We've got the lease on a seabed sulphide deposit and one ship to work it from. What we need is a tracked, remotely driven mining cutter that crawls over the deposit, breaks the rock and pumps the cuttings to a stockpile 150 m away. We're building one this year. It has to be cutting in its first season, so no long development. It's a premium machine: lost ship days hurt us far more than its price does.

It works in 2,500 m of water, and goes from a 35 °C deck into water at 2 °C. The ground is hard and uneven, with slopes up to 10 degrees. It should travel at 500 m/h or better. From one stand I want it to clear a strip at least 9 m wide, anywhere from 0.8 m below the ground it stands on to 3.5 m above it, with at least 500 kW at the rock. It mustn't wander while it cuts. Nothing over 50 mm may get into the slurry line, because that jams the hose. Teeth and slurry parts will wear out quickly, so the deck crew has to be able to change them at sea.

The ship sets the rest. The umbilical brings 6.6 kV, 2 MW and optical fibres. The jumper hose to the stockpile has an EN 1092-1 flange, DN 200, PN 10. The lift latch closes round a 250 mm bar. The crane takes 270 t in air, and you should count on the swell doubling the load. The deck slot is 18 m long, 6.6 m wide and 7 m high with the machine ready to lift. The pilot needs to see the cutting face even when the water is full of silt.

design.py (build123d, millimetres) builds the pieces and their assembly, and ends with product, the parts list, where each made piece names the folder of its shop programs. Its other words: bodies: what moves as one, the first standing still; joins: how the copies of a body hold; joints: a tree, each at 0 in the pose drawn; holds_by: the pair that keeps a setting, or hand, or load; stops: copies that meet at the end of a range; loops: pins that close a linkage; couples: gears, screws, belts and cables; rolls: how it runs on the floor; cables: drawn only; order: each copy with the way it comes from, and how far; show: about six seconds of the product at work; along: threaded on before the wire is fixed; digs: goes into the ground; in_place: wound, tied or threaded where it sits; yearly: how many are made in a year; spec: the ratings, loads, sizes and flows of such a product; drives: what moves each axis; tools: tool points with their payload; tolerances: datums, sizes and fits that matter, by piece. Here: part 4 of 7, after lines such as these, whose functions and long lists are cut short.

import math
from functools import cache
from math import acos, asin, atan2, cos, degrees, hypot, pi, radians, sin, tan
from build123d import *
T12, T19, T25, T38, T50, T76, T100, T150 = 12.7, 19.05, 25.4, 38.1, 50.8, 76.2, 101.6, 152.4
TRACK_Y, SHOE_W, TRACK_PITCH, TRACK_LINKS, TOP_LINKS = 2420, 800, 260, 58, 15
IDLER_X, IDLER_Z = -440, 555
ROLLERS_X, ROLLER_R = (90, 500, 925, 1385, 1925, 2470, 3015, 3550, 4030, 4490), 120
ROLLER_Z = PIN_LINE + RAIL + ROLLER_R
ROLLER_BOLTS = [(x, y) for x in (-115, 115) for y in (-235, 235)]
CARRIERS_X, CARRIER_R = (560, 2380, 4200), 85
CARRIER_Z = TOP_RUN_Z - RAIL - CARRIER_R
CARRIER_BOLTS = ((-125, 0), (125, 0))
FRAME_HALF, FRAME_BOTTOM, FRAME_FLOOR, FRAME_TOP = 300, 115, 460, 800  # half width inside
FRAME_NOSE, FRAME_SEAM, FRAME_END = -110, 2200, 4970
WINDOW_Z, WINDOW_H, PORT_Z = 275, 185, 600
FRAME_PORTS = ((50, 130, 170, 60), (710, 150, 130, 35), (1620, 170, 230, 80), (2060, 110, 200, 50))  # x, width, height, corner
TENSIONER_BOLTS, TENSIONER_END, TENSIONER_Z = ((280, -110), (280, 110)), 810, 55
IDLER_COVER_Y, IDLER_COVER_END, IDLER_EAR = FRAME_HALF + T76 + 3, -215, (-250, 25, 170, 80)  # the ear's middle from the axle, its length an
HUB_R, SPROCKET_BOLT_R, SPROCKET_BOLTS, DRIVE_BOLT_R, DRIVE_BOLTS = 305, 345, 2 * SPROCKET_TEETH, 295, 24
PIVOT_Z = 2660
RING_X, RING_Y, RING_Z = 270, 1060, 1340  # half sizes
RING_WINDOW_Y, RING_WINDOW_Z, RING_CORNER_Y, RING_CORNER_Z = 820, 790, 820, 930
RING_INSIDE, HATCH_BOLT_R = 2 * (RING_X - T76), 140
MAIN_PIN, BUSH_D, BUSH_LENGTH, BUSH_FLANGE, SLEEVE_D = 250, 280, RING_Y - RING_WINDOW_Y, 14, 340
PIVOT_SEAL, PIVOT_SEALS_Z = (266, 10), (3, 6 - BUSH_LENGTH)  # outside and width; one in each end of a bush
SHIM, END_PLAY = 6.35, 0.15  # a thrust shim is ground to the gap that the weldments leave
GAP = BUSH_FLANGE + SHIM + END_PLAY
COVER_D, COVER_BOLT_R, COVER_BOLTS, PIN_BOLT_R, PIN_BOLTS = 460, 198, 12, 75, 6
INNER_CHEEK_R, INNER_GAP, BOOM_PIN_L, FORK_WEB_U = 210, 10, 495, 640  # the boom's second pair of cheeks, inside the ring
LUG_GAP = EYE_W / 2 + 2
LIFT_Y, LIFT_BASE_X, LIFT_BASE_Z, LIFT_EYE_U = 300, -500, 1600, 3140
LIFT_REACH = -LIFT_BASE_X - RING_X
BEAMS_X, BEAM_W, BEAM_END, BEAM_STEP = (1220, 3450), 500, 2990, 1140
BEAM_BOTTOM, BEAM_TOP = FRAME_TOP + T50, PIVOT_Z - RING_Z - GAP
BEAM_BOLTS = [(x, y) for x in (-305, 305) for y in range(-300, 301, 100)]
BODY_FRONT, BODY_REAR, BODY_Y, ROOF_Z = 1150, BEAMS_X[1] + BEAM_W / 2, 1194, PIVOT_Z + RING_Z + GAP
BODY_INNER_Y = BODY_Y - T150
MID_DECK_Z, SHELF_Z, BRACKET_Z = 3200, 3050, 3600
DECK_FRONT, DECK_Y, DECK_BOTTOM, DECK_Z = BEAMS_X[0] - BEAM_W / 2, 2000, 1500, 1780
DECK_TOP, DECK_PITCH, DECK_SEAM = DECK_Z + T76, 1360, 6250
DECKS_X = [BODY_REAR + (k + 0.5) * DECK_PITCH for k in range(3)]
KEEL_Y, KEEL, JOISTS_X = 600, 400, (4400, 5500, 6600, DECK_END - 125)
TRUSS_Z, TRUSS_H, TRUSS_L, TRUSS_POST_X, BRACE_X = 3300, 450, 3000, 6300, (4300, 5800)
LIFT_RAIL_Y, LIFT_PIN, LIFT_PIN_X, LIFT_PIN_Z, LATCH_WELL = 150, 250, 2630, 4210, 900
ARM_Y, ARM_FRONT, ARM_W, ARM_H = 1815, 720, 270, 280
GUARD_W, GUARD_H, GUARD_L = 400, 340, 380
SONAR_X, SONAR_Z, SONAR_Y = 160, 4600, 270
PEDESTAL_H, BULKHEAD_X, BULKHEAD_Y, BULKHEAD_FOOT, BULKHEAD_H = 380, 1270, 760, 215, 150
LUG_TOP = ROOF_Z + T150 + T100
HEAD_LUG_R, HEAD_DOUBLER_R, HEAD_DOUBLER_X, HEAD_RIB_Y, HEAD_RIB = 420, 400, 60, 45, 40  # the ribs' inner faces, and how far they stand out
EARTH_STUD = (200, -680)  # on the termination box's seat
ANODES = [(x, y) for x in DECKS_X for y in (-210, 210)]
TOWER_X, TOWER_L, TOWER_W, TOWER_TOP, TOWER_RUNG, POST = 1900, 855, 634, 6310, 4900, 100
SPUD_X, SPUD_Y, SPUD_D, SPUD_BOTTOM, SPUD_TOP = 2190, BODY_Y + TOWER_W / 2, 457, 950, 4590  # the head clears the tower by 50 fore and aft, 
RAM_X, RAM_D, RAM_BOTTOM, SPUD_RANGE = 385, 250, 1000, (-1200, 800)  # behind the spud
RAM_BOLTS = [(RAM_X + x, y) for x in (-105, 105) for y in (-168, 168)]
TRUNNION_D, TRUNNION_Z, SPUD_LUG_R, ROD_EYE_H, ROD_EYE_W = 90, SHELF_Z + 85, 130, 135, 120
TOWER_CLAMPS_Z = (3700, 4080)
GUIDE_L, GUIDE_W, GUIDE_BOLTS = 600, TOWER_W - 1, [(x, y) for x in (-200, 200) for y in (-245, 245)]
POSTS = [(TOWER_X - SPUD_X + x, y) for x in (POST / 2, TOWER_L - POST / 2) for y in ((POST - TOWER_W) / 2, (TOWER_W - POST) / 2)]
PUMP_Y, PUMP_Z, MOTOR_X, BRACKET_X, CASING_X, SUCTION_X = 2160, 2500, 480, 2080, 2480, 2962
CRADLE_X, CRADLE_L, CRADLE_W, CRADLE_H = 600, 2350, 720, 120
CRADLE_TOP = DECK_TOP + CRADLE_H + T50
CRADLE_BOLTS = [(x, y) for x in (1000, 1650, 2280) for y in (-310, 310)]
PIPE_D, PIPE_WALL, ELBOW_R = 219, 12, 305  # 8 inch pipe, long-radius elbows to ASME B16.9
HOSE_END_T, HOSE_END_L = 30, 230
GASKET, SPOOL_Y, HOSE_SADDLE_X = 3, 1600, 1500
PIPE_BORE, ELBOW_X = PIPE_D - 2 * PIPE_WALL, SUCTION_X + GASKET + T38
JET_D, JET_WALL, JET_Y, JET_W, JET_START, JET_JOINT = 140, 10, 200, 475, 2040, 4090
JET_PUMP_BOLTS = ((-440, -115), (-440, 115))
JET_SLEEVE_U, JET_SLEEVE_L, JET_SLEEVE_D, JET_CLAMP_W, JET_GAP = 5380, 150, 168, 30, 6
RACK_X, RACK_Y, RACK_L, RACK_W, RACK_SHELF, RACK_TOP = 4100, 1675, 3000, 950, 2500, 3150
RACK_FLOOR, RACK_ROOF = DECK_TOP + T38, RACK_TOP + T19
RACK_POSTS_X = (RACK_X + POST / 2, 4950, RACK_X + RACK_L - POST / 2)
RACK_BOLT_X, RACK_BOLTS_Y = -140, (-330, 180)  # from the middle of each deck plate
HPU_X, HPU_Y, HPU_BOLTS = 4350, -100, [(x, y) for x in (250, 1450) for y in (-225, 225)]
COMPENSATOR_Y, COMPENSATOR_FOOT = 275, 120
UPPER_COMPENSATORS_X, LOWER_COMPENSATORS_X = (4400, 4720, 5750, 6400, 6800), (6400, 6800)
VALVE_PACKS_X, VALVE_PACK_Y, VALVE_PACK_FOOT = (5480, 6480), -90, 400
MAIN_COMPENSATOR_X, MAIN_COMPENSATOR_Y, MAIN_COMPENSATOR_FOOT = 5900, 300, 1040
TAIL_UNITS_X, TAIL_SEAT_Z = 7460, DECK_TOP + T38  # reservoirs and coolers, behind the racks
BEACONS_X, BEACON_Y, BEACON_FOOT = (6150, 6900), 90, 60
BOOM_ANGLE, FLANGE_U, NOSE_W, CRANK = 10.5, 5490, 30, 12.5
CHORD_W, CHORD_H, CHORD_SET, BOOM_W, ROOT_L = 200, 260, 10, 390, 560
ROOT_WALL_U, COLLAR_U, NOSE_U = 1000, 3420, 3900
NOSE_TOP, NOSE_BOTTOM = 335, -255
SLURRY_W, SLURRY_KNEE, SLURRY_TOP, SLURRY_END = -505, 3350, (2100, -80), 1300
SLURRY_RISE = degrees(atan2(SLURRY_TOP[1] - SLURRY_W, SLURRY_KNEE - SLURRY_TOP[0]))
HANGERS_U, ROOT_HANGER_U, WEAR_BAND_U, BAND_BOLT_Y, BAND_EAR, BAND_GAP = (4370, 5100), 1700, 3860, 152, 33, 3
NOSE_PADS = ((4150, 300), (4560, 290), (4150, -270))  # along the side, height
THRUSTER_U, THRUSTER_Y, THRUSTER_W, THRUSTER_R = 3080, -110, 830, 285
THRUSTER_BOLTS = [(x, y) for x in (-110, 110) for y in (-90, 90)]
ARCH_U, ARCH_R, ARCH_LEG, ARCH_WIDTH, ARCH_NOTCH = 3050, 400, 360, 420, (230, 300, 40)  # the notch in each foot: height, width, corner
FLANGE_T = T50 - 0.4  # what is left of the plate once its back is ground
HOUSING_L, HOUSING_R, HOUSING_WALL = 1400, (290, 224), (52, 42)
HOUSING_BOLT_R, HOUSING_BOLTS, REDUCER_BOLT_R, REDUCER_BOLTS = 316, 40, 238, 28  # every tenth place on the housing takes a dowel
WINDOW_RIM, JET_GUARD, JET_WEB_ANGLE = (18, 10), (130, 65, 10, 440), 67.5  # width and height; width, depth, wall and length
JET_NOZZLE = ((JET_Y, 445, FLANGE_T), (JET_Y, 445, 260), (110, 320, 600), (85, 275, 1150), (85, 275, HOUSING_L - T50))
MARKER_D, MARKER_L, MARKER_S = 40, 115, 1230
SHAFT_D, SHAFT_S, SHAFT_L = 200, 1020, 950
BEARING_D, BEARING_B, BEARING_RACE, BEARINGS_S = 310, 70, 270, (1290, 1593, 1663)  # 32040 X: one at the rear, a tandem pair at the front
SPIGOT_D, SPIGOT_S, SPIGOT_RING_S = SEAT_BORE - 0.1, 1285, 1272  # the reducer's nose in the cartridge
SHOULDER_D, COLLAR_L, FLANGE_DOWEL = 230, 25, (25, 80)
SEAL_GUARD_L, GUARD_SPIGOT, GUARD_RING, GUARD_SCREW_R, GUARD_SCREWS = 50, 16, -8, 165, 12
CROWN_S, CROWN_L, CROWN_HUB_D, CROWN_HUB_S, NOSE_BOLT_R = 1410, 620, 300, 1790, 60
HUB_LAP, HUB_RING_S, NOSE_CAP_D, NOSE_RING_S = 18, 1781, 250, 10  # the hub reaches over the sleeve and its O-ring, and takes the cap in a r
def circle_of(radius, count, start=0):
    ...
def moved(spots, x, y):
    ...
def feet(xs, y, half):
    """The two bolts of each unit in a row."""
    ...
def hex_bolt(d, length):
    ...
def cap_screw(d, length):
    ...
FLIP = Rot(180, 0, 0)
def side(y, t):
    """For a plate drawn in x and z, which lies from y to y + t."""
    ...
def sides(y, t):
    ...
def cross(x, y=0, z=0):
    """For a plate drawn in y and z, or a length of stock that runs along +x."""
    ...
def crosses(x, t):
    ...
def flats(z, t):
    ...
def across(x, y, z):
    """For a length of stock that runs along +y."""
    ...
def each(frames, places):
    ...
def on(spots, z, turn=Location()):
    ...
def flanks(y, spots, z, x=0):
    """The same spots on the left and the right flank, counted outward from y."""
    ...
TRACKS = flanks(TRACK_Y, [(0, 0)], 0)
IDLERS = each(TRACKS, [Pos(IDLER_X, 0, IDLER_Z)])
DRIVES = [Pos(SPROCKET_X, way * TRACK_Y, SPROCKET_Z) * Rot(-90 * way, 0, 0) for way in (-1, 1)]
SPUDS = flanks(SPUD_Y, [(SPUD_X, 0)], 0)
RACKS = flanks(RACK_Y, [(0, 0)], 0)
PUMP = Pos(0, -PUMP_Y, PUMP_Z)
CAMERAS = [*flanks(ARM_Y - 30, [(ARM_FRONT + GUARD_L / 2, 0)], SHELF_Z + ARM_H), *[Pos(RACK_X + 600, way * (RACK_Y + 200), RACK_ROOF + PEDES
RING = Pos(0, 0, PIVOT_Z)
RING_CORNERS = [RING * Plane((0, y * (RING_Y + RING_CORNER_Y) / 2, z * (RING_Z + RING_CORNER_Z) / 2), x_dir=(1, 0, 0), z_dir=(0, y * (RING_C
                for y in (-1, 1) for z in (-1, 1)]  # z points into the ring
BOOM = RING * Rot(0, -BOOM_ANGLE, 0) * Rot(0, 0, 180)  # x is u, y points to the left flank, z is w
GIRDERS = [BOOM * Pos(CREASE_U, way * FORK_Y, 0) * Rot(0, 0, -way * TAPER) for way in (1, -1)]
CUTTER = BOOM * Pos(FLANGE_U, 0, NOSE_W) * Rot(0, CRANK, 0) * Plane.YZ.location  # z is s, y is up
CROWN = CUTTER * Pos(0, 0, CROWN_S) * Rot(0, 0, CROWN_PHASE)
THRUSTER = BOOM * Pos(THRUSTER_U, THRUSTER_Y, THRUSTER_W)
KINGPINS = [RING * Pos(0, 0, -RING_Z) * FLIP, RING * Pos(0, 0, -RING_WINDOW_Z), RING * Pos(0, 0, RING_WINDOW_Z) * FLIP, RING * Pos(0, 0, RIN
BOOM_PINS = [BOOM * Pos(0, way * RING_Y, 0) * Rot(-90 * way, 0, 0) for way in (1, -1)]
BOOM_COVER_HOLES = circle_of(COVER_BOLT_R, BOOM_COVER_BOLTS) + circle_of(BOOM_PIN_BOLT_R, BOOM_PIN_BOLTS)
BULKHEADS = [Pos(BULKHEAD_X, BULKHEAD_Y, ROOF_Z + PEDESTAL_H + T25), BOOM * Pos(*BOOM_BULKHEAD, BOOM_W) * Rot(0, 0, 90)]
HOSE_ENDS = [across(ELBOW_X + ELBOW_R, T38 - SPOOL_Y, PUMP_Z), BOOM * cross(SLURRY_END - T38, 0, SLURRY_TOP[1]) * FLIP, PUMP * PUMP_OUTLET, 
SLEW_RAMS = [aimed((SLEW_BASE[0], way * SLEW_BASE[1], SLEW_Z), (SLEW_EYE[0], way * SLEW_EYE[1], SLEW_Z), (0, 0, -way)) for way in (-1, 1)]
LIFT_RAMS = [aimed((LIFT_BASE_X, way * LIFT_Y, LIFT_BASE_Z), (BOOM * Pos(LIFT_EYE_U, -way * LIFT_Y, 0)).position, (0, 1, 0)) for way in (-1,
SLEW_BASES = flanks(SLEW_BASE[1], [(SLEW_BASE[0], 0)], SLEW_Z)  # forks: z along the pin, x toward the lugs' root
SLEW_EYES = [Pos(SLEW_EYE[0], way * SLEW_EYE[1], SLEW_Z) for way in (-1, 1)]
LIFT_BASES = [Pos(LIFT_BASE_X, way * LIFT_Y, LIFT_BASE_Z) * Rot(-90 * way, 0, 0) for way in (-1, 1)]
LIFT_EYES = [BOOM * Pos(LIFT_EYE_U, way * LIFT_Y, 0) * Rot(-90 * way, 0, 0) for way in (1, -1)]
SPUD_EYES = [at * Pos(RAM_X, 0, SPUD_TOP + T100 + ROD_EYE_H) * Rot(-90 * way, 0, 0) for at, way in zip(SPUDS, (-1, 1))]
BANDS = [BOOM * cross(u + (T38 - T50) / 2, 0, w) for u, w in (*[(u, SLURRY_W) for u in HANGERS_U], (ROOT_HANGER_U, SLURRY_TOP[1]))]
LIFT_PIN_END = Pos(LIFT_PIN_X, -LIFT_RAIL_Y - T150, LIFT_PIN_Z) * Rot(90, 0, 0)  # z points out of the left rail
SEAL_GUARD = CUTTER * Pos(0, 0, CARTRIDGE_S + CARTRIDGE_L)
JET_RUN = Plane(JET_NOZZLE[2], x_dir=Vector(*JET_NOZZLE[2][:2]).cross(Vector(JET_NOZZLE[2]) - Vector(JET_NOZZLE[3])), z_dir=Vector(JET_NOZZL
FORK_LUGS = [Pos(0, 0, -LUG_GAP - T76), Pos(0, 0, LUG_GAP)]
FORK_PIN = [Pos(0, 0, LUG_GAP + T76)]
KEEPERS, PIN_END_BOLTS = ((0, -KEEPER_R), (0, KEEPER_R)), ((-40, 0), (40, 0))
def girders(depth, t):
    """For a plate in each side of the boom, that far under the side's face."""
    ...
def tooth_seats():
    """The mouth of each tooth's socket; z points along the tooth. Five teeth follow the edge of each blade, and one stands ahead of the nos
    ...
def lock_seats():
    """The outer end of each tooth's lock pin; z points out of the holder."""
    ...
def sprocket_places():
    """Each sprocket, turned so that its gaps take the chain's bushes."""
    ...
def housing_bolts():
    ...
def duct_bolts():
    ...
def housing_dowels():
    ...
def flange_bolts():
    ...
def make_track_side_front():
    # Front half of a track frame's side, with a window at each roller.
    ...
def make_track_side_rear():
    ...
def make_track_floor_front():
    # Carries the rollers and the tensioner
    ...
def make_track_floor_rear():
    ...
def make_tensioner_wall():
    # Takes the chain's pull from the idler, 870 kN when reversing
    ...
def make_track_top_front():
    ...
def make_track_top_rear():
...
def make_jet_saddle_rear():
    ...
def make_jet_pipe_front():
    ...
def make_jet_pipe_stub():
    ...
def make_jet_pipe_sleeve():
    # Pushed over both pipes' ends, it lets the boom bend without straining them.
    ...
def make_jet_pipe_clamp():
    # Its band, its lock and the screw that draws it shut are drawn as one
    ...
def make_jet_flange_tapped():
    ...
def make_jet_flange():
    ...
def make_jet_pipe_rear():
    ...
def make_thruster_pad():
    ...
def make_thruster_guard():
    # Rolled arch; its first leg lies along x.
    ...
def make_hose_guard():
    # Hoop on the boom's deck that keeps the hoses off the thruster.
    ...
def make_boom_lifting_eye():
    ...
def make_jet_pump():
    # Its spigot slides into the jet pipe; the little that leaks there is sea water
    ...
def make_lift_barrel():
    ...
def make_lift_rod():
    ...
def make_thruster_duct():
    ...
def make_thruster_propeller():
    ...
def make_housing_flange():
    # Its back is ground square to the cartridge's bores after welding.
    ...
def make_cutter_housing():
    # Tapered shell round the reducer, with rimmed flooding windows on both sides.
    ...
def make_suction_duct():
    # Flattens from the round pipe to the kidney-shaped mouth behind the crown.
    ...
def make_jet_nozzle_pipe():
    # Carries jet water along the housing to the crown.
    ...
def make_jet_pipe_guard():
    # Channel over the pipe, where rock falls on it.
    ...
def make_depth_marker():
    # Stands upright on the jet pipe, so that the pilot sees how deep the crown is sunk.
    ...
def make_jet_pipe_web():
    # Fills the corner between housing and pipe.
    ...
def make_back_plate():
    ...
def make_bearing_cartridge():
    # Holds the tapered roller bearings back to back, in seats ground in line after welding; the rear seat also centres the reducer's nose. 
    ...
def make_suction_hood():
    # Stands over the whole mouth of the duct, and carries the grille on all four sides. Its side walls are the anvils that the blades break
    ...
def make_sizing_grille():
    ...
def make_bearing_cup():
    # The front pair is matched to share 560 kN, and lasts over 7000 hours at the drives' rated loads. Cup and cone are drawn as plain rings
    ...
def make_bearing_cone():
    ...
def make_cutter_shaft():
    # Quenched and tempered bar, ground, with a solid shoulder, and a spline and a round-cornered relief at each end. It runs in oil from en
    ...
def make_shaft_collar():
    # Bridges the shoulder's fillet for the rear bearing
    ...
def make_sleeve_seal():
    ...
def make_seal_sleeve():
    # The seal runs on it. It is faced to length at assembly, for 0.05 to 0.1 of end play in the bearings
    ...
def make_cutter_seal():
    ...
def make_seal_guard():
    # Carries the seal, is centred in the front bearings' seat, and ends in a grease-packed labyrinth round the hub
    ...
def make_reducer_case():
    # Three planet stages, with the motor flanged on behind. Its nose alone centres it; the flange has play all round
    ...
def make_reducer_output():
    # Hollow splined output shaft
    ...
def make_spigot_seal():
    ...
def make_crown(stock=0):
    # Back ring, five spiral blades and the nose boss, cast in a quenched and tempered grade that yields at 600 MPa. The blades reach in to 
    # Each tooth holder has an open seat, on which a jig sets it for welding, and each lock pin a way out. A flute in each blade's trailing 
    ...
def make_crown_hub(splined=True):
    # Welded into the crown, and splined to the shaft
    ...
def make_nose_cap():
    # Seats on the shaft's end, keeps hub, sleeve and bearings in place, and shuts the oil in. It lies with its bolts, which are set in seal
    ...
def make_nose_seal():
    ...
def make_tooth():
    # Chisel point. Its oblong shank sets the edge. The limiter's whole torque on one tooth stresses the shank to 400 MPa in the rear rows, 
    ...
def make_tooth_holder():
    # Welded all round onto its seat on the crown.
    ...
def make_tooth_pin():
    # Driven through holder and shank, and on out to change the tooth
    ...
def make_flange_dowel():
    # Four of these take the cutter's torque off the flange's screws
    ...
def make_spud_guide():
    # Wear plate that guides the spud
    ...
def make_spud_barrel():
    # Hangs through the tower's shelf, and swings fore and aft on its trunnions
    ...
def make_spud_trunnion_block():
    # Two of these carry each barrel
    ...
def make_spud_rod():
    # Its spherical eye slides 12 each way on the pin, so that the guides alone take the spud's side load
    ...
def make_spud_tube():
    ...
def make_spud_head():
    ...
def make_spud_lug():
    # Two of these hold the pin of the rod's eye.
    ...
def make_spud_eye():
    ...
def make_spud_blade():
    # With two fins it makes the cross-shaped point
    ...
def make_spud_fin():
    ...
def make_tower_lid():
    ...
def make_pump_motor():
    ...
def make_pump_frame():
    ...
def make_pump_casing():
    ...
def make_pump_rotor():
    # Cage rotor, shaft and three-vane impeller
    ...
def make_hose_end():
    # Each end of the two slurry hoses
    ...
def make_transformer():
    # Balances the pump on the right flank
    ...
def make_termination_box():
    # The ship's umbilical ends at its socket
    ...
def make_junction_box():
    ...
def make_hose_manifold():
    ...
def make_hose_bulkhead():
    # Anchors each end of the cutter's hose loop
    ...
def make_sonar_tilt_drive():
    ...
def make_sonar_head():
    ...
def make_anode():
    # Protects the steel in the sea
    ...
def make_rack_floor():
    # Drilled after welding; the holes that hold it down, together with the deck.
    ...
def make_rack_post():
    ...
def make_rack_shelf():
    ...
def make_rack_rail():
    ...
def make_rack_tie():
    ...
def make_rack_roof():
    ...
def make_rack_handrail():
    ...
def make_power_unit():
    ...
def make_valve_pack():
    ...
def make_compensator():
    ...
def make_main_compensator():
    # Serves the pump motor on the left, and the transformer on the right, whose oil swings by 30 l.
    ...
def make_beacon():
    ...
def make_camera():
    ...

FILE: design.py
# ---------------------------------------------------------------- bolts


def make_bolt_m24x90():
    return hex_bolt(24, 90)


def make_bolt_m24x120():
    return hex_bolt(24, 120)


def make_bolt_m20x60():
    return hex_bolt(20, 60)


def make_bolt_m24x200():
    return hex_bolt(24, 200)


def make_bolt_m16x45():
    return hex_bolt(16, 45)


def make_bolt_m16x60():
    return hex_bolt(16, 60)


def make_bolt_m16x100():
    return hex_bolt(16, 100)


def make_bolt_m12x35():
    return hex_bolt(12, 35)


def make_cap_screw_m24x90():
    return cap_screw(24, 90)


def make_cap_screw_m24x70():
    return cap_screw(24, 70)


def make_cap_screw_m10x70():
    return cap_screw(10, 70)


def make_cap_screw_m8x45():
    return cap_screw(8, 45)


def make_cap_screw_m3x6():
    return cap_screw(3, 6)


def placed(piece, places):
    return [place * piece for place in places]


if __name__ == "__main__":
    assembly = Compound(children=[
        *placed(make_track_floor_front(), each(TRACKS, [Pos(0, 0, FRAME_FLOOR)])),  # Track floor front
        *placed(make_track_floor_rear(), each(TRACKS, [Pos(0, 0, FRAME_FLOOR)])),  # Track floor rear
        *placed(make_tensioner_wall(), each(TRACKS, [cross(TENSIONER_END)])),  # Tensioner wall
        *placed(make_track_side_front(), each(TRACKS, sides(FRAME_HALF, T76))),  # Track side front
        *placed(make_track_side_rear(), each(TRACKS, sides(FRAME_HALF, T76))),  # Track side rear
        *placed(make_track_top_front(), each(TRACKS, [Pos(0, 0, FRAME_TOP - T76)])),  # Track top front
        *placed(make_track_top_rear(), each(TRACKS, [Pos(0, 0, FRAME_TOP - T76)])),  # Track top rear
        *placed(make_idler_guard(), each(TRACKS, sides(FRAME_HALF, T76))),  # Idler guard
        *placed(make_idler_slide(), each(TRACKS, flats(IDLER_Z - 85.5 - T50, T50) + flats(IDLER_Z + 85.5, T50))),  # Idler slide
        *placed(make_drive_plate(), sides(TRACK_Y - FRAME_HALF - T150, T150)),  # Drive plate
        *placed(make_drive_doubler(), sides(TRACK_Y - FRAME_HALF - T150, T76)),  # Drive doubler
        *placed(make_sprocket_guard(), sides(TRACK_Y + FRAME_HALF, T76)),  # Sprocket guard
        *placed(make_rock_guard(), each([Pos(FRAME_NOSE + 20, 0, 0), Pos(ROLLERS_X[5] - 100, 0, 0)], sides(TRACK_Y + FRAME_HALF + T76, T38))),  # Rock guard
        *placed(make_nose_port_ring(), each([Pos(FRAME_PORTS[0][0], 0, PORT_Z)], sides(TRACK_Y + FRAME_HALF + T76, T25))),  # Nose port ring
        *placed(make_tensioner_port_ring(), each([Pos(FRAME_PORTS[1][0], 0, PORT_Z)], sides(TRACK_Y + FRAME_HALF + T76, T25))),  # Tensioner port ring
        *placed(make_hand_hole_ring(), each([Pos(FRAME_PORTS[2][0], 0, PORT_Z)], sides(TRACK_Y + FRAME_HALF + T76, T25))),  # Hand hole ring
        *placed(make_beam_pad(), each(TRACKS, on([(x, 0) for x in BEAMS_X], FRAME_TOP))),  # Beam pad
        *placed(make_idler_yoke(), IDLERS),  # Idler yoke
        *placed(make_tensioner(), IDLERS),  # Tensioner
        *placed(make_idler_wheel(), IDLERS),  # Idler wheel
        *placed(make_idler_cover(), each(TRACKS, sides(IDLER_COVER_Y, T25))),  # Idler cover
        *placed(make_idler_cover_pad(), each(IDLERS, sides(IDLER_COVER_Y - T38, T38))),  # Idler cover pad
        *placed(make_bolt_m24x90(), each(TRACKS, on(TENSIONER_BOLTS, FRAME_FLOOR, FLIP))),  # Bolt M24x90
        *placed(make_roller_axle(), each(TRACKS, on([(x, 0) for x in ROLLERS_X], ROLLER_Z))),  # Roller axle
        *placed(make_roller_shell(), each(TRACKS, on([(x, 0) for x in ROLLERS_X], ROLLER_Z))),  # Roller shell
        *placed(make_bolt_m24x90(), each(TRACKS, [at for x in ROLLERS_X for at in on(moved(ROLLER_BOLTS, x, 0), FRAME_FLOOR - 50, FLIP)])),  # Bolt M24x90
        *placed(make_carrier_stand(), each(TRACKS, on([(x, 0) for x in CARRIERS_X], CARRIER_Z))),  # Carrier stand
        *placed(make_carrier_shell(), each(TRACKS, on([(x, 0) for x in CARRIERS_X], CARRIER_Z))),  # Carrier shell
        *placed(make_bolt_m24x90(), each(TRACKS, [at for x in CARRIERS_X for at in on(moved(CARRIER_BOLTS, x, 0), FRAME_TOP + 50)])),  # Bolt M24x90
        *placed(make_travel_motor(), DRIVES),  # Travel motor

        *placed(make_drive_hub(), sprocket_places()),  # Drive hub
        *placed(make_bolt_m24x200(), each(DRIVES, on(circle_of(DRIVE_BOLT_R, DRIVE_BOLTS), -FRAME_HALF - T150, FLIP))),  # Bolt M24x200
        *placed(make_sprocket(), each(sprocket_places(), [Pos(0, 0, -T76 / 2)])),  # Sprocket
        *placed(make_bolt_m24x120(), each(sprocket_places(), on(circle_of(SPROCKET_BOLT_R, SPROCKET_BOLTS), T76 / 2))),  # Bolt M24x120
        *placed(make_track(), each(TRACKS, [Plane.XZ.location])),  # Track
        *placed(make_beam_sole(), each([Pos(x, 0, 0) for x in BEAMS_X], flats(BEAM_BOTTOM, T76))),  # Beam sole
        *placed(make_beam_web(), each([Pos(x, 0, 0) for x in BEAMS_X], crosses(-BEAM_W / 2, T76) + crosses(BEAM_W / 2 - T76, T76))),  # Beam web
        *placed(make_beam_top(), each([Pos(x, 0, 0) for x in BEAMS_X], flats(BEAM_TOP - T76, T76))),  # Beam top
        *placed(make_beam_step(), each([Pos(x, 0, 0) for x in BEAMS_X], flats(BEAM_STEP - T76, T76))),  # Beam step
        *placed(make_beam_tie(), sides(BODY_INNER_Y, T150) + sides(KEEL_Y - T76, T150)),  # Beam tie
        *placed(make_body_floor(), flats(BEAM_TOP, T150)),  # Body floor
        *placed(make_front_bulkhead(), crosses(BODY_FRONT, T150)),  # Front bulkhead
        *placed(make_rear_bulkhead(), crosses(BODY_REAR - T150, T150)),  # Rear bulkhead
        *placed(make_slew_base_lug(), each(SLEW_BASES, FORK_LUGS)),  # Slew base lug
        cross(HOSE_SADDLE_X) * make_pipe_stand(),  # Pipe stand-1
        across(ELBOW_X + ELBOW_R, -SPOOL_Y, PUMP_Z) * make_hose_flange(),  # Hose flange-1
        across(ELBOW_X + ELBOW_R, ELBOW_R - PUMP_Y, PUMP_Z) * make_slurry_cross_pipe(),  # Slurry cross pipe-1
        *placed(make_body_web_front(), sides(BODY_INNER_Y, T150)),  # Body web front
        *placed(make_body_web_rear(), sides(BODY_INNER_Y, T150)),  # Body web rear
        Pos(ELBOW_X, -PUMP_Y, PUMP_Z) * make_slurry_elbow(),  # Slurry elbow-1
        cross(SUCTION_X + GASKET, -PUMP_Y, PUMP_Z) * make_suction_flange(),  # Suction flange-1
        cross(SUCTION_X, -PUMP_Y, PUMP_Z) * make_suction_gasket(),  # Suction gasket-1
        *placed(make_mid_deck(), flats(MID_DECK_Z, T150)),  # Mid deck
        *placed(make_body_roof(), flats(ROOF_Z - T150, T150)),  # Body roof
        KINGPINS[0] * Pos(0, 0, GAP) * make_foot_lug(),  # Foot lug-1
        *placed(make_inner_lug(), each(KINGPINS[1:3], [Pos(0, 0, GAP)])),  # Inner lug
        KINGPINS[3] * Pos(0, 0, GAP) * make_head_lug(),  # Head lug-1
        *placed(make_pin_sleeve(), each(KINGPINS, [Pos(0, 0, GAP)])),  # Pin sleeve
        KINGPINS[0] * Pos(0, 0, GAP + T150) * make_foot_lug_doubler(),  # Foot lug doubler-1
        *placed(make_inner_lug_doubler(), each(KINGPINS[1:3], [Pos(0, 0, GAP + T150)])),  # Inner lug doubler
        KINGPINS[3] * Pos(0, 0, GAP + T150) * make_head_lug_doubler(),  # Head lug doubler-1
        *placed(make_head_lug_rib(), each([KINGPINS[3] * Pos(0, 0, GAP)], sides(HEAD_RIB_Y, T25))),  # Head lug rib
        *placed(make_sonar_cheek(), sides(SONAR_Y, T38)),  # Sonar cheek
        *placed(make_lift_rail(), sides(LIFT_RAIL_Y, T150)),  # Lift rail
        LIFT_PIN_END * make_lift_pin(),  # Lift pin-1
        LIFT_PIN_END * make_lift_pin_keeper(),  # Lift pin keeper-1
        Pos(BULKHEAD_X, BULKHEAD_Y, ROOF_Z) * make_pedestal(),  # Pedestal-1
        BULKHEADS[0] * Pos(0, 0, -T25) * make_bulkhead_seat(),  # Bulkhead seat-1
        *placed(make_side_girder_front(), sides(DECK_Y - T76, T76)),  # Side girder front
        *placed(make_side_deck(), flats(DECK_Z, T76)),  # Side deck
        *placed(make_leg_rib(), each([Pos(x, 0, 0) for x in BEAMS_X], crosses(-T50 / 2, T50))),  # Leg rib
        *placed(make_leg_core(), each([Pos(x, 0, 0) for x in BEAMS_X], crosses(T50 / 2, T150) + crosses(-T50 / 2 - T150, T150))),  # Leg core
        *placed(make_leg_rib(), each([Pos(x, 0, 0) for x in BEAMS_X], crosses(T50 / 2 + T150, T50) + crosses(-1.5 * T50 - T150, T50))),  # Leg rib
        *placed(make_front_outrigger(), crosses(DECK_FRONT - T76, T76)),  # Front outrigger
        *placed(make_rear_outrigger(), crosses(2250, T76) + crosses(2800, T76)),  # Rear outrigger
        *placed(make_cradle_rail(), [at * Plane.YZ.location for at in flanks(PUMP_Y, [(CRADLE_X, -200), (CRADLE_X, 200)], DECK_TOP + CRADLE_H / 2)]),  # Cradle rail
        *placed(make_cradle_plate(), flanks(PUMP_Y, [(0, 0)], CRADLE_TOP - T50)),  # Cradle plate
        *placed(make_tower_shelf(), flats(SHELF_Z - T76, T76)),  # Tower shelf
        *placed(make_guide_frame(), [spud * at for z in (DECK_TOP, SHELF_Z - T76 - T38) for spud, at in zip(SPUDS, flats(z, T38))]),  # Guide frame
        *placed(make_tower_post(), each(SPUDS, [Pos(x, y, SHELF_Z) * Rot(0, 0, 180 * (y > 0)) for x, y in POSTS])),  # Tower post
        *placed(make_front_tower_cheek(), crosses(TOWER_X - T76, T76)),  # Front tower cheek
        *placed(make_rear_tower_cheek(), crosses(TOWER_X + TOWER_L, T76)),  # Rear tower cheek
        *placed(make_tower_head_side(), each(flanks(SPUD_Y, [(TOWER_X, 0)], TOWER_TOP), sides(TOWER_W / 2, T19))),  # Tower head side
        *placed(make_tower_head_end(), each(flanks(SPUD_Y, [(TOWER_X, 0)], TOWER_TOP), [cross(-T19), cross(TOWER_L)])),  # Tower head end
        *placed(make_tower_rung_side(), each(flanks(SPUD_Y, [(TOWER_X, 0)], TOWER_RUNG), sides(TOWER_W / 2, T19))),  # Tower rung side
        *placed(make_tower_rung_end(), each(flanks(SPUD_Y, [(TOWER_X, 0)], TOWER_RUNG), [cross(-T19), cross(TOWER_L)])),  # Tower rung end
        *placed(make_tower_crown_frame(), each(SPUDS, [Pos(0, 0, TOWER_TOP)])),  # Tower crown frame
        *placed(make_tower_clamp(), [Pos(SPUD_X + x, way * (SPUD_Y + TOWER_W / 2), z) * Rot(-90 * way, 0, 0) for way in (-1, 1) for x, y in POSTS[::2] for z in TOWER_CLAMPS_Z]),  # Tower clamp
        *placed(make_shoulder_arm(), [at * Plane.YZ.location for at in flanks(ARM_Y, [(ARM_FRONT, 0)], SHELF_Z + ARM_H / 2)]),  # Shoulder arm
        *placed(make_shoulder_arm_cap(), [at * Plane.YZ.location for at in flanks(ARM_Y, [(ARM_FRONT - T38, 0)], SHELF_Z + ARM_H / 2)]),  # Shoulder arm cap
        *placed(make_camera_guard(), each(CAMERAS[:2], [cross(-GUARD_L / 2, 0, GUARD_H / 2)])),  # Camera guard
        *placed(make_junction_shelf(), flats(BRACKET_Z, T50)),  # Junction shelf
        *placed(make_junction_stay(), crosses(BODY_REAR - 100, T50)),  # Junction stay
        *placed(make_junction_guard(), sides(1920, T25)),  # Junction guard
        *placed(make_keel(), [cross(BODY_REAR, y, DECK_BOTTOM - KEEL / 2) for y in (-KEEL_Y, KEEL_Y)]),  # Keel
        *placed(make_deck_joist(), [across(x, T76 - DECK_Y, (DECK_Z + DECK_BOTTOM) / 2) * Rot(0, 0, 90) for x in JOISTS_X]),  # Deck joist
        *placed(make_side_girder_rear(), sides(DECK_Y - T76, T76)),  # Side girder rear
        *placed(make_tail_girder(), sides(DECK_Y - T76, T100)),  # Tail girder
        *placed(make_deck_sole(), each([Pos(x, 0, 0) for x in DECKS_X], flats(DECK_BOTTOM - T76, T76))),  # Deck sole
        *placed(make_belly_plate(), [Pos(x, 0, DECK_BOTTOM - KEEL - T100) for x in DECKS_X]),  # Belly plate
        *placed(make_rear_deck(), each([Pos(x, 0, 0) for x in DECKS_X], flats(DECK_Z, T76))),  # Rear deck
        Pos(0, 0, DECK_TOP - T150) * make_tail_plate(),  # Tail plate-1
        *placed(make_truss_post(), flanks(KEEL_Y, [(TRUSS_POST_X, 0)], DECK_TOP)),  # Truss post
        *placed(make_truss_brace(), [Plane((BRACE_X[1], y, DECK_TOP), x_dir=(0, -1, 0), z_dir=(BRACE_X[0] - BRACE_X[1], 0, TRUSS_Z - DECK_TOP)).location * Rot(0, 0, 180) for y in (-KEEL_Y, KEEL_Y)]),  # Truss brace
        *placed(make_truss_flange(), flanks(KEEL_Y, [(0, 0)], TRUSS_Z)),  # Truss flange
        *placed(make_truss_web(), sides(KEEL_Y - KEEL / 2, T76) + sides(KEEL_Y + KEEL / 2 - T76, T76)),  # Truss web
        *placed(make_truss_flange(), flanks(KEEL_Y, [(0, 0)], TRUSS_Z + TRUSS_H - T76)),  # Truss flange
        Pos(TRUSS_POST_X, 0, TRUSS_Z + TRUSS_H) * make_riser_plate(),  # Riser plate-1
        Pos(BRACE_X[0], 0, TRUSS_Z + TRUSS_H) * make_termination_seat(),  # Termination seat-1
        *placed(make_tail_seat(), each([Pos(TAIL_UNITS_X, 0, 0)], flats(DECK_TOP, T38))),  # Tail seat
        *placed(make_bolt_m24x120(), each(TRACKS, [at for x in BEAMS_X for at in on(moved(BEAM_BOLTS, x, 0), BEAM_BOTTOM + T76)])),  # Bolt M24x120
        *placed(make_ring_face(), each([RING], crosses(RING_X - T76, T76))),  # Ring face
        *placed(make_ring_bearing_plate(), each(KINGPINS, [Pos(0, 0, -T150)])),  # Ring bearing plate
        *placed(make_ring_post_plate(), each([RING], sides(RING_Y - T150, T150))),  # Ring post plate
        *placed(make_ring_post_liner(), each([RING], sides(RING_WINDOW_Y, T50))),  # Ring post liner
        *placed(make_ring_corner_plate(), RING_CORNERS),  # Ring corner plate
        *placed(make_ring_face(), each([RING], crosses(-RING_X, T76))),  # Ring face
        *placed(make_bush_sleeve(), each(KINGPINS + BOOM_PINS, [Pos(0, 0, -BUSH_LENGTH)])),  # Bush sleeve
        *placed(make_lift_lug(), each(LIFT_BASES, FORK_LUGS)),  # Lift lug
        *placed(make_slew_lug(), [eye * at for z in (-LUG_GAP - T76, LUG_GAP) for eye, at in zip(SLEW_EYES, flats(z, T76))]),  # Slew lug
        Pos(-RING_X, 0, PIVOT_Z + RING_Z - 290) * Rot(0, 0, 180) * Plane.YZ.location * make_ring_manifold_seat(),  # Ring manifold seat-1
        *placed(make_ring_hatch(), each(RING_CORNERS, [FLIP])),  # Ring hatch
        *placed(make_bolt_m12x35(), each(each(RING_CORNERS, [FLIP]), on(circle_of(HATCH_BOLT_R, 6), T12))),  # Bolt M12x35
        *placed(make_main_bush(), KINGPINS + BOOM_PINS),  # Main bush
        *placed(make_pivot_seal(), each(KINGPINS + BOOM_PINS, [Pos(0, 0, z) for z in PIVOT_SEALS_Z])),  # Pivot seal
        *placed(make_thrust_shim(), each(KINGPINS[:2] + BOOM_PINS, [Pos(0, 0, GAP - SHIM)])),  # Thrust shim
        *placed(make_main_pin(), KINGPINS),  # Main pin
        *placed(make_pin_cover(), each(KINGPINS, [Pos(0, 0, GAP + T150)])),  # Pin cover
        *placed(make_bolt_m20x60(), each(KINGPINS, on(circle_of(COVER_BOLT_R, COVER_BOLTS) + circle_of(PIN_BOLT_R, PIN_BOLTS), GAP + T150 + T25))),  # Bolt M20x60
        *placed(make_grease_nipple(), each(KINGPINS, [Pos(0, 0, GAP + T150 + T25)])),  # Grease nipple
        *placed(make_slew_barrel(), [barrel for barrel, rod in SLEW_RAMS]),  # Slew barrel
        *placed(make_slew_rod(), [rod for barrel, rod in SLEW_RAMS]),  # Slew rod
        *placed(make_eye_pin(), each(SLEW_BASES, FORK_PIN)),  # Eye pin
        *placed(make_eye_pin(), each(SLEW_EYES, FORK_PIN)),  # Eye pin
        *placed(make_pin_keeper(), each(SLEW_BASES, FORK_PIN)),  # Pin keeper
        *placed(make_pin_keeper(), each(SLEW_EYES, FORK_PIN)),  # Pin keeper
        *placed(make_bolt_m16x45(), each(each(SLEW_BASES, FORK_PIN), on(KEEPERS + PIN_END_BOLTS, T19))),  # Bolt M16x45
        *placed(make_bolt_m16x45(), each(each(SLEW_EYES, FORK_PIN), on(KEEPERS + PIN_END_BOLTS, T19))),  # Bolt M16x45
        BOOM * cross(ROOT_WALL_U) * make_boom_root_wall(),  # Boom root wall-1
        *placed(make_boom_chord(), [GIRDERS[k] * cross(ROOT_L, -way * (CHORD_SET + CHORD_W / 2), w) * Rot(0, 0, 90 * way) for k, way in enumerate((1, -1)) for w in (CHORD_H / 2 - BOOM_W, BOOM_W - CHORD_H / 2)]),  # Boom chord
        BOOM * cross(LIFT_EYE_U + LIFT_REACH) * make_boom_lug_wall(),  # Boom lug wall-1
        *placed(make_lift_lug(), each(LIFT_EYES, FORK_LUGS)),  # Lift lug
        *placed(make_boom_diaphragm(), [BOOM * Pos(0, 0, w) for w in (-200 - T50, 200)]),  # Boom diaphragm
        *placed(make_deck_cleat(), girders(CHORD_SET + CHORD_W, T50)),  # Deck cleat
        BOOM * cross(NOSE_U) * make_boom_neck_wall(),  # Boom neck wall-1
        *placed(make_boom_root_backing(), girders(T100, T100)),  # Boom root backing
        *placed(make_boom_root_plate(), girders(0, T100)),  # Boom root plate
        *placed(make_boom_cheek(), each(BOOM_PINS, [Pos(0, 0, GAP)])),  # Boom cheek
        *placed(make_pin_sleeve(), each(BOOM_PINS, [Pos(0, 0, GAP)])),  # Pin sleeve
        *placed(make_boom_inner_cheek(), each(BOOM_PINS, [Pos(0, 0, -BUSH_LENGTH - INNER_GAP - T76)])),  # Boom inner cheek
        *placed(make_inner_pin_sleeve(), each(BOOM_PINS, [Pos(0, 0, -BUSH_LENGTH - INNER_GAP - T76)])),  # Inner pin sleeve
        *placed(make_boom_fork_web(), each([BOOM * Pos(0, 0, w) for w in (-280, 0, 280)], flats(-T76 / 2, T76))),  # Boom fork web
        *placed(make_boom_gusset(), girders(CHORD_SET + 60, T76)),  # Boom gusset
        *placed(make_boom_collar(), girders(CHORD_SET - T25, T25)),  # Boom collar
        *placed(make_boom_deck(), each([BOOM], flats(BOOM_W - T25, T25))),  # Boom deck
        BOOM * Pos(0, 0, NOSE_TOP - T25) * make_nose_top(),  # Nose top-1
        BOOM * Pos(0, 0, NOSE_BOTTOM) * make_nose_bottom(),  # Nose bottom-1
        *placed(make_nose_liner(), girders(CHORD_SET + T38, T25)),  # Nose liner
        *placed(make_nose_side(), girders(CHORD_SET, T38)),  # Nose side
        *placed(make_nose_pad(), [at * Pos(along, w, 0) for at in girders(CHORD_SET - T19, T19) for along, w in NOSE_PADS]),  # Nose pad
        CUTTER * Pos(0, 0, -T50) * make_boom_flange(),  # Boom flange-1
        CUTTER * Pos(0, 0, -T50) * make_slurry_nose_flange(),  # Slurry nose flange-1
        *placed(make_slurry_hanger(), [BOOM * cross(u) for u in HANGERS_U]),  # Slurry hanger
        BOOM * cross(ROOT_HANGER_U) * make_slurry_root_hanger(),  # Slurry root hanger-1
        BOOM * cross(SLURRY_KNEE, 0, SLURRY_W) * make_slurry_nose_pipe(),  # Slurry nose pipe-1
        BOOM * Pos(SLURRY_TOP[0], 0, SLURRY_TOP[1]) * Rot(0, SLURRY_RISE, 0) * Plane.YZ.location * make_slurry_riser_pipe(),  # Slurry riser pipe-1
        BOOM * cross(SLURRY_END, 0, SLURRY_TOP[1]) * make_slurry_root_pipe(),  # Slurry root pipe-1
        BOOM * cross(SLURRY_END, 0, SLURRY_TOP[1]) * make_slurry_collar(),  # Slurry collar-1
        BOOM * cross(SLURRY_END - T38, 0, SLURRY_TOP[1]) * make_slurry_end_flange(),  # Slurry end flange-1
        *placed(make_slurry_pipe_band(), [BOOM * cross(WEAR_BAND_U, 0, SLURRY_W), *BANDS]),  # Slurry pipe band
        *placed(make_jet_saddle_front(), [BOOM * cross(u) for u in (4200, 5150)]),  # Jet saddle front
        *placed(make_jet_saddle_rear(), [BOOM * cross(u) for u in (2550, 3700)]),  # Jet saddle rear
        BOOM * cross(JET_JOINT + T25, JET_Y, JET_W) * make_jet_pipe_front(),  # Jet pipe front-1
        BOOM * cross(JET_SLEEVE_U + JET_GAP / 2, JET_Y, JET_W) * make_jet_pipe_stub(),  # Jet pipe stub-1
        BOOM * cross(JET_SLEEVE_U, JET_Y, JET_W) * make_jet_pipe_sleeve(),  # Jet pipe sleeve-1
        *placed(make_jet_pipe_clamp(), [BOOM * cross(JET_SLEEVE_U + way * ((JET_SLEEVE_L - JET_CLAMP_W) / 2 - 5), JET_Y, JET_W) for way in (1, -1)]),  # Jet pipe clamp
        BOOM * cross(JET_JOINT, JET_Y, JET_W) * make_jet_flange_tapped(),  # Jet flange tapped-1
        BOOM * cross(JET_JOINT - T25, JET_Y, JET_W) * make_jet_flange(),  # Jet flange-1
        BOOM * cross(JET_START, JET_Y, JET_W) * make_jet_pipe_rear(),  # Jet pipe rear-1
        BOOM * Pos(THRUSTER_U, THRUSTER_Y, BOOM_W) * make_thruster_pad(),  # Thruster pad-1
        BOOM * Pos(ARCH_U + ARCH_R + T25, THRUSTER_Y - 70, BOOM_W) * Rot(0, -90, 0) * make_thruster_guard(),  # Thruster guard-1
        BOOM * Pos(0, 0, BOOM_W) * make_hose_guard(),  # Hose guard-1
        *placed(make_boom_lifting_eye(), girders(80, T50)),  # Boom lifting eye
        *placed(make_bolt_m16x45(), each([BOOM * cross(JET_JOINT - T25, JET_Y, JET_W)], on(circle_of(96, 6), 0, FLIP))),  # Bolt M16x45
        BOOM * Pos(JET_START, JET_Y, JET_W) * make_jet_pump(),  # Jet pump-1
        *placed(make_bolt_m16x45(), each([BOOM], on(moved(JET_PUMP_BOLTS, JET_START, JET_Y), BOOM_W + 20))),  # Bolt M16x45
        *placed(make_boom_pin(), BOOM_PINS),  # Boom pin
        *placed(make_boom_pin_cover(), each(BOOM_PINS, [Pos(0, 0, GAP + T150)])),  # Boom pin cover
        *placed(make_bolt_m20x60(), each(BOOM_PINS, on(BOOM_COVER_HOLES[::2], GAP + T150 + T25))),  # Bolt M20x60
        *placed(make_grease_nipple(), each(BOOM_PINS, [Pos(0, 0, GAP + T150 + T25)])),  # Grease nipple
        *placed(make_lift_barrel(), [barrel for barrel, rod in LIFT_RAMS]),  # Lift barrel
        *placed(make_lift_rod(), [rod for barrel, rod in LIFT_RAMS]),  # Lift rod
        *placed(make_eye_pin(), each(LIFT_BASES, FORK_PIN)),  # Eye pin
        *placed(make_eye_pin(), each(LIFT_EYES, FORK_PIN)),  # Eye pin
        *placed(make_pin_keeper(), each(LIFT_BASES, FORK_PIN)),  # Pin keeper
        *placed(make_pin_keeper(), each(LIFT_EYES, FORK_PIN)),  # Pin keeper
        *placed(make_bolt_m16x45(), each(each(LIFT_BASES, FORK_PIN), on(KEEPERS + PIN_END_BOLTS, T19))),  # Bolt M16x45
        *placed(make_bolt_m16x45(), each(each(LIFT_EYES, FORK_PIN), on(KEEPERS + PIN_END_BOLTS, T19))),  # Bolt M16x45
        THRUSTER * make_thruster_duct(),  # Thruster duct-1
        THRUSTER * make_thruster_propeller(),  # Thruster propeller-1
        *placed(make_bolt_m16x45(), each([BOOM], on(moved(THRUSTER_BOLTS, THRUSTER_U, THRUSTER_Y), BOOM_W + T38 + 20))),  # Bolt M16x45
        CUTTER * make_housing_flange(),  # Housing flange-1
        CUTTER * make_cutter_housing(),  # Cutter housing-1
        CUTTER * make_suction_duct(),  # Suction duct-1
        CUTTER * make_jet_nozzle_pipe(),  # Jet nozzle pipe-1
        CUTTER * JET_RUN * Pos(0, -45 - JET_GUARD[2], 75) * make_jet_pipe_guard(),  # Jet pipe guard-1
        CUTTER * Pos(JET_NOZZLE[-1][0], JET_NOZZLE[-1][1] + 45, MARKER_S) * Rot(-90 - BOOM_ANGLE - CRANK, 0, 0) * make_depth_marker(),  # Depth marker-1
        CUTTER * Rot(0, 0, JET_WEB_ANGLE) * side(-T19 / 2, T19) * make_jet_pipe_web(),  # Jet pipe web-1
        CUTTER * Pos(0, 0, HOUSING_L - T50) * make_back_plate(),  # Back plate-1
        CUTTER * make_bearing_cartridge(),  # Bearing cartridge-1
        CUTTER * Pos(0, 0, HOUSING_L) * make_suction_hood(),  # Suction hood-1
        CUTTER * Pos(0, 0, HOUSING_L) * make_sizing_grille(),  # Sizing grille-1
        CUTTER * make_cutter_shaft(),  # Cutter shaft-1
        CUTTER * make_shaft_collar(),  # Shaft collar-1
        *placed(make_bearing_cup(), [CUTTER * Pos(0, 0, s) for s in BEARINGS_S]),  # Bearing cup
        *placed(make_bearing_cone(), [CUTTER * Pos(0, 0, s) for s in BEARINGS_S]),  # Bearing cone
        CUTTER * Pos(0, 0, HUB_RING_S) * make_sleeve_seal(),  # Sleeve seal-1
        CUTTER * Pos(0, 0, BEARINGS_S[-1] + BEARING_B) * make_seal_sleeve(),  # Seal sleeve-1
        SEAL_GUARD * Pos(0, 0, -GUARD_SPIGOT) * make_cutter_seal(),  # Cutter seal-1
        SEAL_GUARD * make_seal_guard(),  # Seal guard-1
        *placed(make_cap_screw_m10x70(), each([SEAL_GUARD], on(circle_of(GUARD_SCREW_R, GUARD_SCREWS), SEAL_GUARD_L))),  # Cap screw M10x70
        CUTTER * make_reducer_case(),  # Reducer case-1
        CUTTER * make_reducer_output(),  # Reducer output-1
        *placed(make_spigot_seal(), [CUTTER * Pos(0, 0, SPIGOT_RING_S), SEAL_GUARD * Pos(0, 0, GUARD_RING)]),  # Spigot seal
        *placed(make_cap_screw_m24x70(), each([CUTTER], on(circle_of(REDUCER_BOLT_R, REDUCER_BOLTS), -40, FLIP))),  # Cap screw M24x70

        CROWN * make_crown(),  # Crown-1
        CUTTER * Pos(0, 0, CROWN_HUB_S) * make_crown_hub(),  # Crown hub-1
        CUTTER * Pos(0, 0, SHAFT_S + SHAFT_L) * make_nose_cap(),  # Nose cap-1
        CUTTER * Pos(0, 0, SHAFT_S + SHAFT_L + NOSE_RING_S) * make_nose_seal(),  # Nose seal-1
        *placed(make_bolt_m24x90(), each([CUTTER], on(circle_of(NOSE_BOLT_R, 4, 45), SHAFT_S + SHAFT_L + T38))),  # Bolt M24x90
        *placed(make_tooth(), each([CROWN], tooth_seats())),  # Tooth
        *placed(make_tooth_holder(), each([CROWN], tooth_seats())),  # Tooth holder
        *placed(make_tooth_pin(), each([CROWN], lock_seats())),  # Tooth pin
        *placed(make_cap_screw_m24x90(), each([CUTTER], on(housing_bolts() + duct_bolts(), FLANGE_T))),  # Cap screw M24x90
        *placed(make_flange_dowel(), each([CUTTER], on(housing_dowels(), FLANGE_DOWEL[1] / 2))),  # Flange dowel
        *placed(make_spud_guide(), each(SPUDS, [Pos(0, 0, DECK_TOP), Pos(0, 0, SHELF_Z - T76) * FLIP])),  # Spud guide
        *placed(make_bolt_m16x100(), each(SPUDS, on(GUIDE_BOLTS, DECK_TOP + T76) + on(GUIDE_BOLTS, SHELF_Z - 2 * T76, FLIP))),  # Bolt M16x100
        *placed(make_spud_barrel(), SPUDS),  # Spud barrel
        *placed(make_spud_rod(), SPUDS),  # Spud rod
        *placed(make_spud_trunnion_block(), each(SPUDS, on([(RAM_X, y) for x, y in RAM_BOLTS[:2]], SHELF_Z))),  # Spud trunnion block
        *placed(make_bolt_m24x90(), each(SPUDS, on(RAM_BOLTS, SHELF_Z + 50))),  # Bolt M24x90
        *placed(make_spud_tube(), each(SPUDS, [Pos(0, 0, SPUD_BOTTOM)])),  # Spud tube
        *placed(make_spud_head(), each(SPUDS, [Pos(0, 0, SPUD_TOP)])),  # Spud head
        *placed(make_spud_eye(), each(SPUDS, [Pos(0, 0, SPUD_TOP + T100) * side(-T38 / 2, T38)])),  # Spud eye
        *placed(make_spud_blade(), each(SPUDS, [Pos(0, 0, SPUD_BOTTOM) * side(-T76 / 2, T76)])),  # Spud blade
        *placed(make_spud_fin(), each([at * Pos(0, 0, SPUD_BOTTOM) for at in SPUDS], crosses(-T76 / 2, T76))),  # Spud fin
        *placed(make_spud_lug(), each(SPUDS, each([Pos(RAM_X, 0, SPUD_TOP + T100 + ROD_EYE_H)], sides(LUG_GAP, T76)))),  # Spud lug
        *placed(make_eye_pin(), each(SPUD_EYES, FORK_PIN)),  # Eye pin
        *placed(make_pin_keeper(), each(SPUD_EYES, FORK_PIN)),  # Pin keeper
        *placed(make_tower_lid(), each(SPUDS, [Pos(0, 0, TOWER_TOP + T25)])),  # Tower lid
        *placed(make_bolt_m16x45(), each(SPUDS, on(POSTS, TOWER_TOP + T25 + T19))),  # Bolt M16x45
        PUMP * make_pump_motor(),  # Pump motor-1
        PUMP * make_pump_frame(),  # Pump frame-1
        PUMP * make_pump_casing(),  # Pump casing-1
        PUMP * make_pump_rotor(),  # Pump rotor-1
        *placed(make_bolt_m24x90(), flanks(PUMP_Y, CRADLE_BOLTS, CRADLE_TOP + 50)[:6]),  # Bolt M24x90
        *placed(make_bolt_m20x60(), each([cross(SUCTION_X + GASKET, -PUMP_Y, PUMP_Z)], on(flange_bolts(), T38))),  # Bolt M20x60
        *placed(make_hose_end(), HOSE_ENDS[:1] + HOSE_ENDS[2:]),  # Hose end
        *placed(make_hose_end(), HOSE_ENDS[1:2]),  # Hose end
        *placed(make_bolt_m20x60(), each(HOSE_ENDS[:1] + HOSE_ENDS[2:], on(flange_bolts(), HOSE_END_T))),  # Bolt M20x60
        *placed(make_bolt_m20x60(), each(HOSE_ENDS[1:2], on(flange_bolts(), HOSE_END_T))),  # Bolt M20x60
        Pos(0, PUMP_Y, CRADLE_TOP) * make_transformer(),  # Transformer-1
        *placed(make_bolt_m24x90(), flanks(PUMP_Y, CRADLE_BOLTS, CRADLE_TOP + 50)[6:]),  # Bolt M24x90
        Pos(BRACE_X[0], 0, TRUSS_Z + TRUSS_H + T50) * make_termination_box(),  # Termination box-1
        *placed(make_bolt_m24x90(), on(feet([BRACE_X[0]], -250, 390) + feet([BRACE_X[0]], 250, 390), TRUSS_Z + TRUSS_H + T50 + 50)),  # Bolt M24x90
        *placed(make_bolt_m12x35(), on(moved([EARTH_STUD], BRACE_X[0], 0), TRUSS_Z + TRUSS_H + T50)),  # Bolt M12x35
        *placed(make_junction_box(), flanks(1680, [(3400, 0)], BRACKET_Z + T50)),  # Junction box
        *placed(make_bolt_m16x45(), flanks(1680, feet([3400], 0, 200), BRACKET_Z + T50 + 20)),  # Bolt M16x45
        Pos(780, 0, LUG_TOP) * make_hose_manifold(),  # Hose manifold-1
        *placed(make_hose_manifold(), each([Pos(-RING_X - T38, 0, PIVOT_Z + RING_Z - 290) * Rot(0, 0, 180) * Plane.YZ.location], on([(-300, 0), (300, 0)], 0))),  # Hose manifold
        *placed(make_bolt_m20x60(), on(feet([780], 0, 130), LUG_TOP + T25)),  # Bolt M20x60
        *placed(make_bolt_m20x60(), each([Pos(-RING_X - T38, 0, PIVOT_Z + RING_Z - 290) * Rot(0, 0, 180) * Plane.YZ.location], on(feet([-300, 300], 0, 130), T25))),  # Bolt M20x60
        *placed(make_hose_bulkhead(), BULKHEADS[:1]),  # Hose bulkhead
        *placed(make_hose_bulkhead(), BULKHEADS[1:]),  # Hose bulkhead
        *placed(make_bolt_m16x45(), each(BULKHEADS[:1], on(feet([0], 0, BULKHEAD_FOOT), T25))),  # Bolt M16x45
        *placed(make_bolt_m16x45(), each(BULKHEADS[1:], on(feet([0], 0, BULKHEAD_FOOT), T25))),  # Bolt M16x45
        Pos(SONAR_X, 0, SONAR_Z) * make_sonar_tilt_drive(),  # Sonar tilt drive-1
        Pos(SONAR_X, 0, SONAR_Z) * make_sonar_head(),  # Sonar head-1
        *placed(make_bolt_m16x60(), [Pos(SONAR_X + x, way * (SONAR_Y + T38), SONAR_Z) * Rot(-90 * way, 0, 0) for way in (-1, 1) for x in (-75, 75)]),  # Bolt M16x60
        *placed(make_anode(), on(ANODES, DECK_TOP)),  # Anode
        *placed(make_bolt_m20x60(), on([spot for x, y in ANODES for spot in feet([x], y, 400)], DECK_TOP + T25)),  # Bolt M20x60
        *placed(make_rack_floor(), [rack * at for rack, at in zip(RACKS, flats(DECK_TOP, T38))]),  # Rack floor
        *placed(make_rack_post(), each(RACKS, on([(x, way * (RACK_W - POST) / 2) for x in RACK_POSTS_X for way in (-1, 1)], RACK_FLOOR))),  # Rack post
        *placed(make_rack_shelf(), [rack * at for rack, at in zip(RACKS, flats(RACK_SHELF, T25))]),  # Rack shelf
        *placed(make_rack_rail(), each(RACKS, [cross(RACK_X, way * (RACK_W - POST) / 2, RACK_TOP - POST / 2) for way in (-1, 1)])),  # Rack rail
        *placed(make_rack_tie(), each(RACKS, [across(x, POST - RACK_W / 2, RACK_TOP - POST / 2) for x in RACK_POSTS_X[::2]])),  # Rack tie
        *placed(make_rack_roof(), [rack * at for rack, at in zip(RACKS, flats(RACK_TOP, T19))]),  # Rack roof
        *placed(make_pedestal(), each(CAMERAS[2:], [Pos(0, 0, -PEDESTAL_H)])),  # Pedestal
        *placed(make_camera_guard(), each(CAMERAS[2:], [cross(-GUARD_L / 2, 0, GUARD_H / 2)])),  # Camera guard
        *placed(make_rack_handrail(), flanks(RACK_Y + RACK_W / 2 - 45, [(0, 0)], RACK_ROOF)),  # Rack handrail
        *placed(make_bolt_m24x90(), flanks(RACK_Y, [(x + RACK_BOLT_X, y) for x in DECKS_X for y in RACK_BOLTS_Y], RACK_FLOOR)),  # Bolt M24x90
        *placed(make_power_unit(), flanks(RACK_Y, [(HPU_X, HPU_Y)], RACK_FLOOR)),  # Power unit
        *placed(make_bolt_m20x60(), flanks(RACK_Y, moved(HPU_BOLTS, HPU_X, HPU_Y), RACK_FLOOR + T25)),  # Bolt M20x60
        *placed(make_valve_pack(), flanks(RACK_Y, [(x, VALVE_PACK_Y) for x in VALVE_PACKS_X], RACK_SHELF + T25)),  # Valve pack
        *placed(make_bolt_m16x45(), flanks(RACK_Y, feet(VALVE_PACKS_X, VALVE_PACK_Y, VALVE_PACK_FOOT), RACK_SHELF + T25 + 20)),  # Bolt M16x45
        *placed(make_compensator(), flanks(RACK_Y, [(x, COMPENSATOR_Y) for x in UPPER_COMPENSATORS_X], RACK_SHELF + T25) + flanks(RACK_Y, [(x, COMPENSATOR_Y) for x in LOWER_COMPENSATORS_X], RACK_FLOOR)),  # Compensator
        *placed(make_bolt_m12x35(), flanks(RACK_Y, feet(UPPER_COMPENSATORS_X, COMPENSATOR_Y, COMPENSATOR_FOOT), RACK_SHELF + T25 + 15) + flanks(RACK_Y, feet(LOWER_COMPENSATORS_X, COMPENSATOR_Y, COMPENSATOR_FOOT), RACK_FLOOR + 15)),  # Bolt M12x35
        *placed(make_main_compensator(), flanks(RACK_Y, [(MAIN_COMPENSATOR_X, MAIN_COMPENSATOR_Y)], RACK_ROOF)),  # Main compensator
        *placed(make_bolt_m16x45(), flanks(RACK_Y, feet([MAIN_COMPENSATOR_X], MAIN_COMPENSATOR_Y, MAIN_COMPENSATOR_FOOT), RACK_ROOF + 26)),  # Bolt M16x45
        *placed(make_beacon(), flanks(RACK_Y, [(x, BEACON_Y) for x in BEACONS_X], RACK_ROOF)),  # Beacon
        *placed(make_bolt_m12x35(), flanks(RACK_Y, feet(BEACONS_X, BEACON_Y, BEACON_FOOT), RACK_ROOF + 15)),  # Bolt M12x35
        *placed(make_camera(), each(CAMERAS, [Pos(0, 0, GUARD_H - 16)])),  # Camera
        *placed(make_bolt_m12x35(), each(CAMERAS, on([(0, -70), (0, 70)], GUARD_H))),  # Bolt M12x35
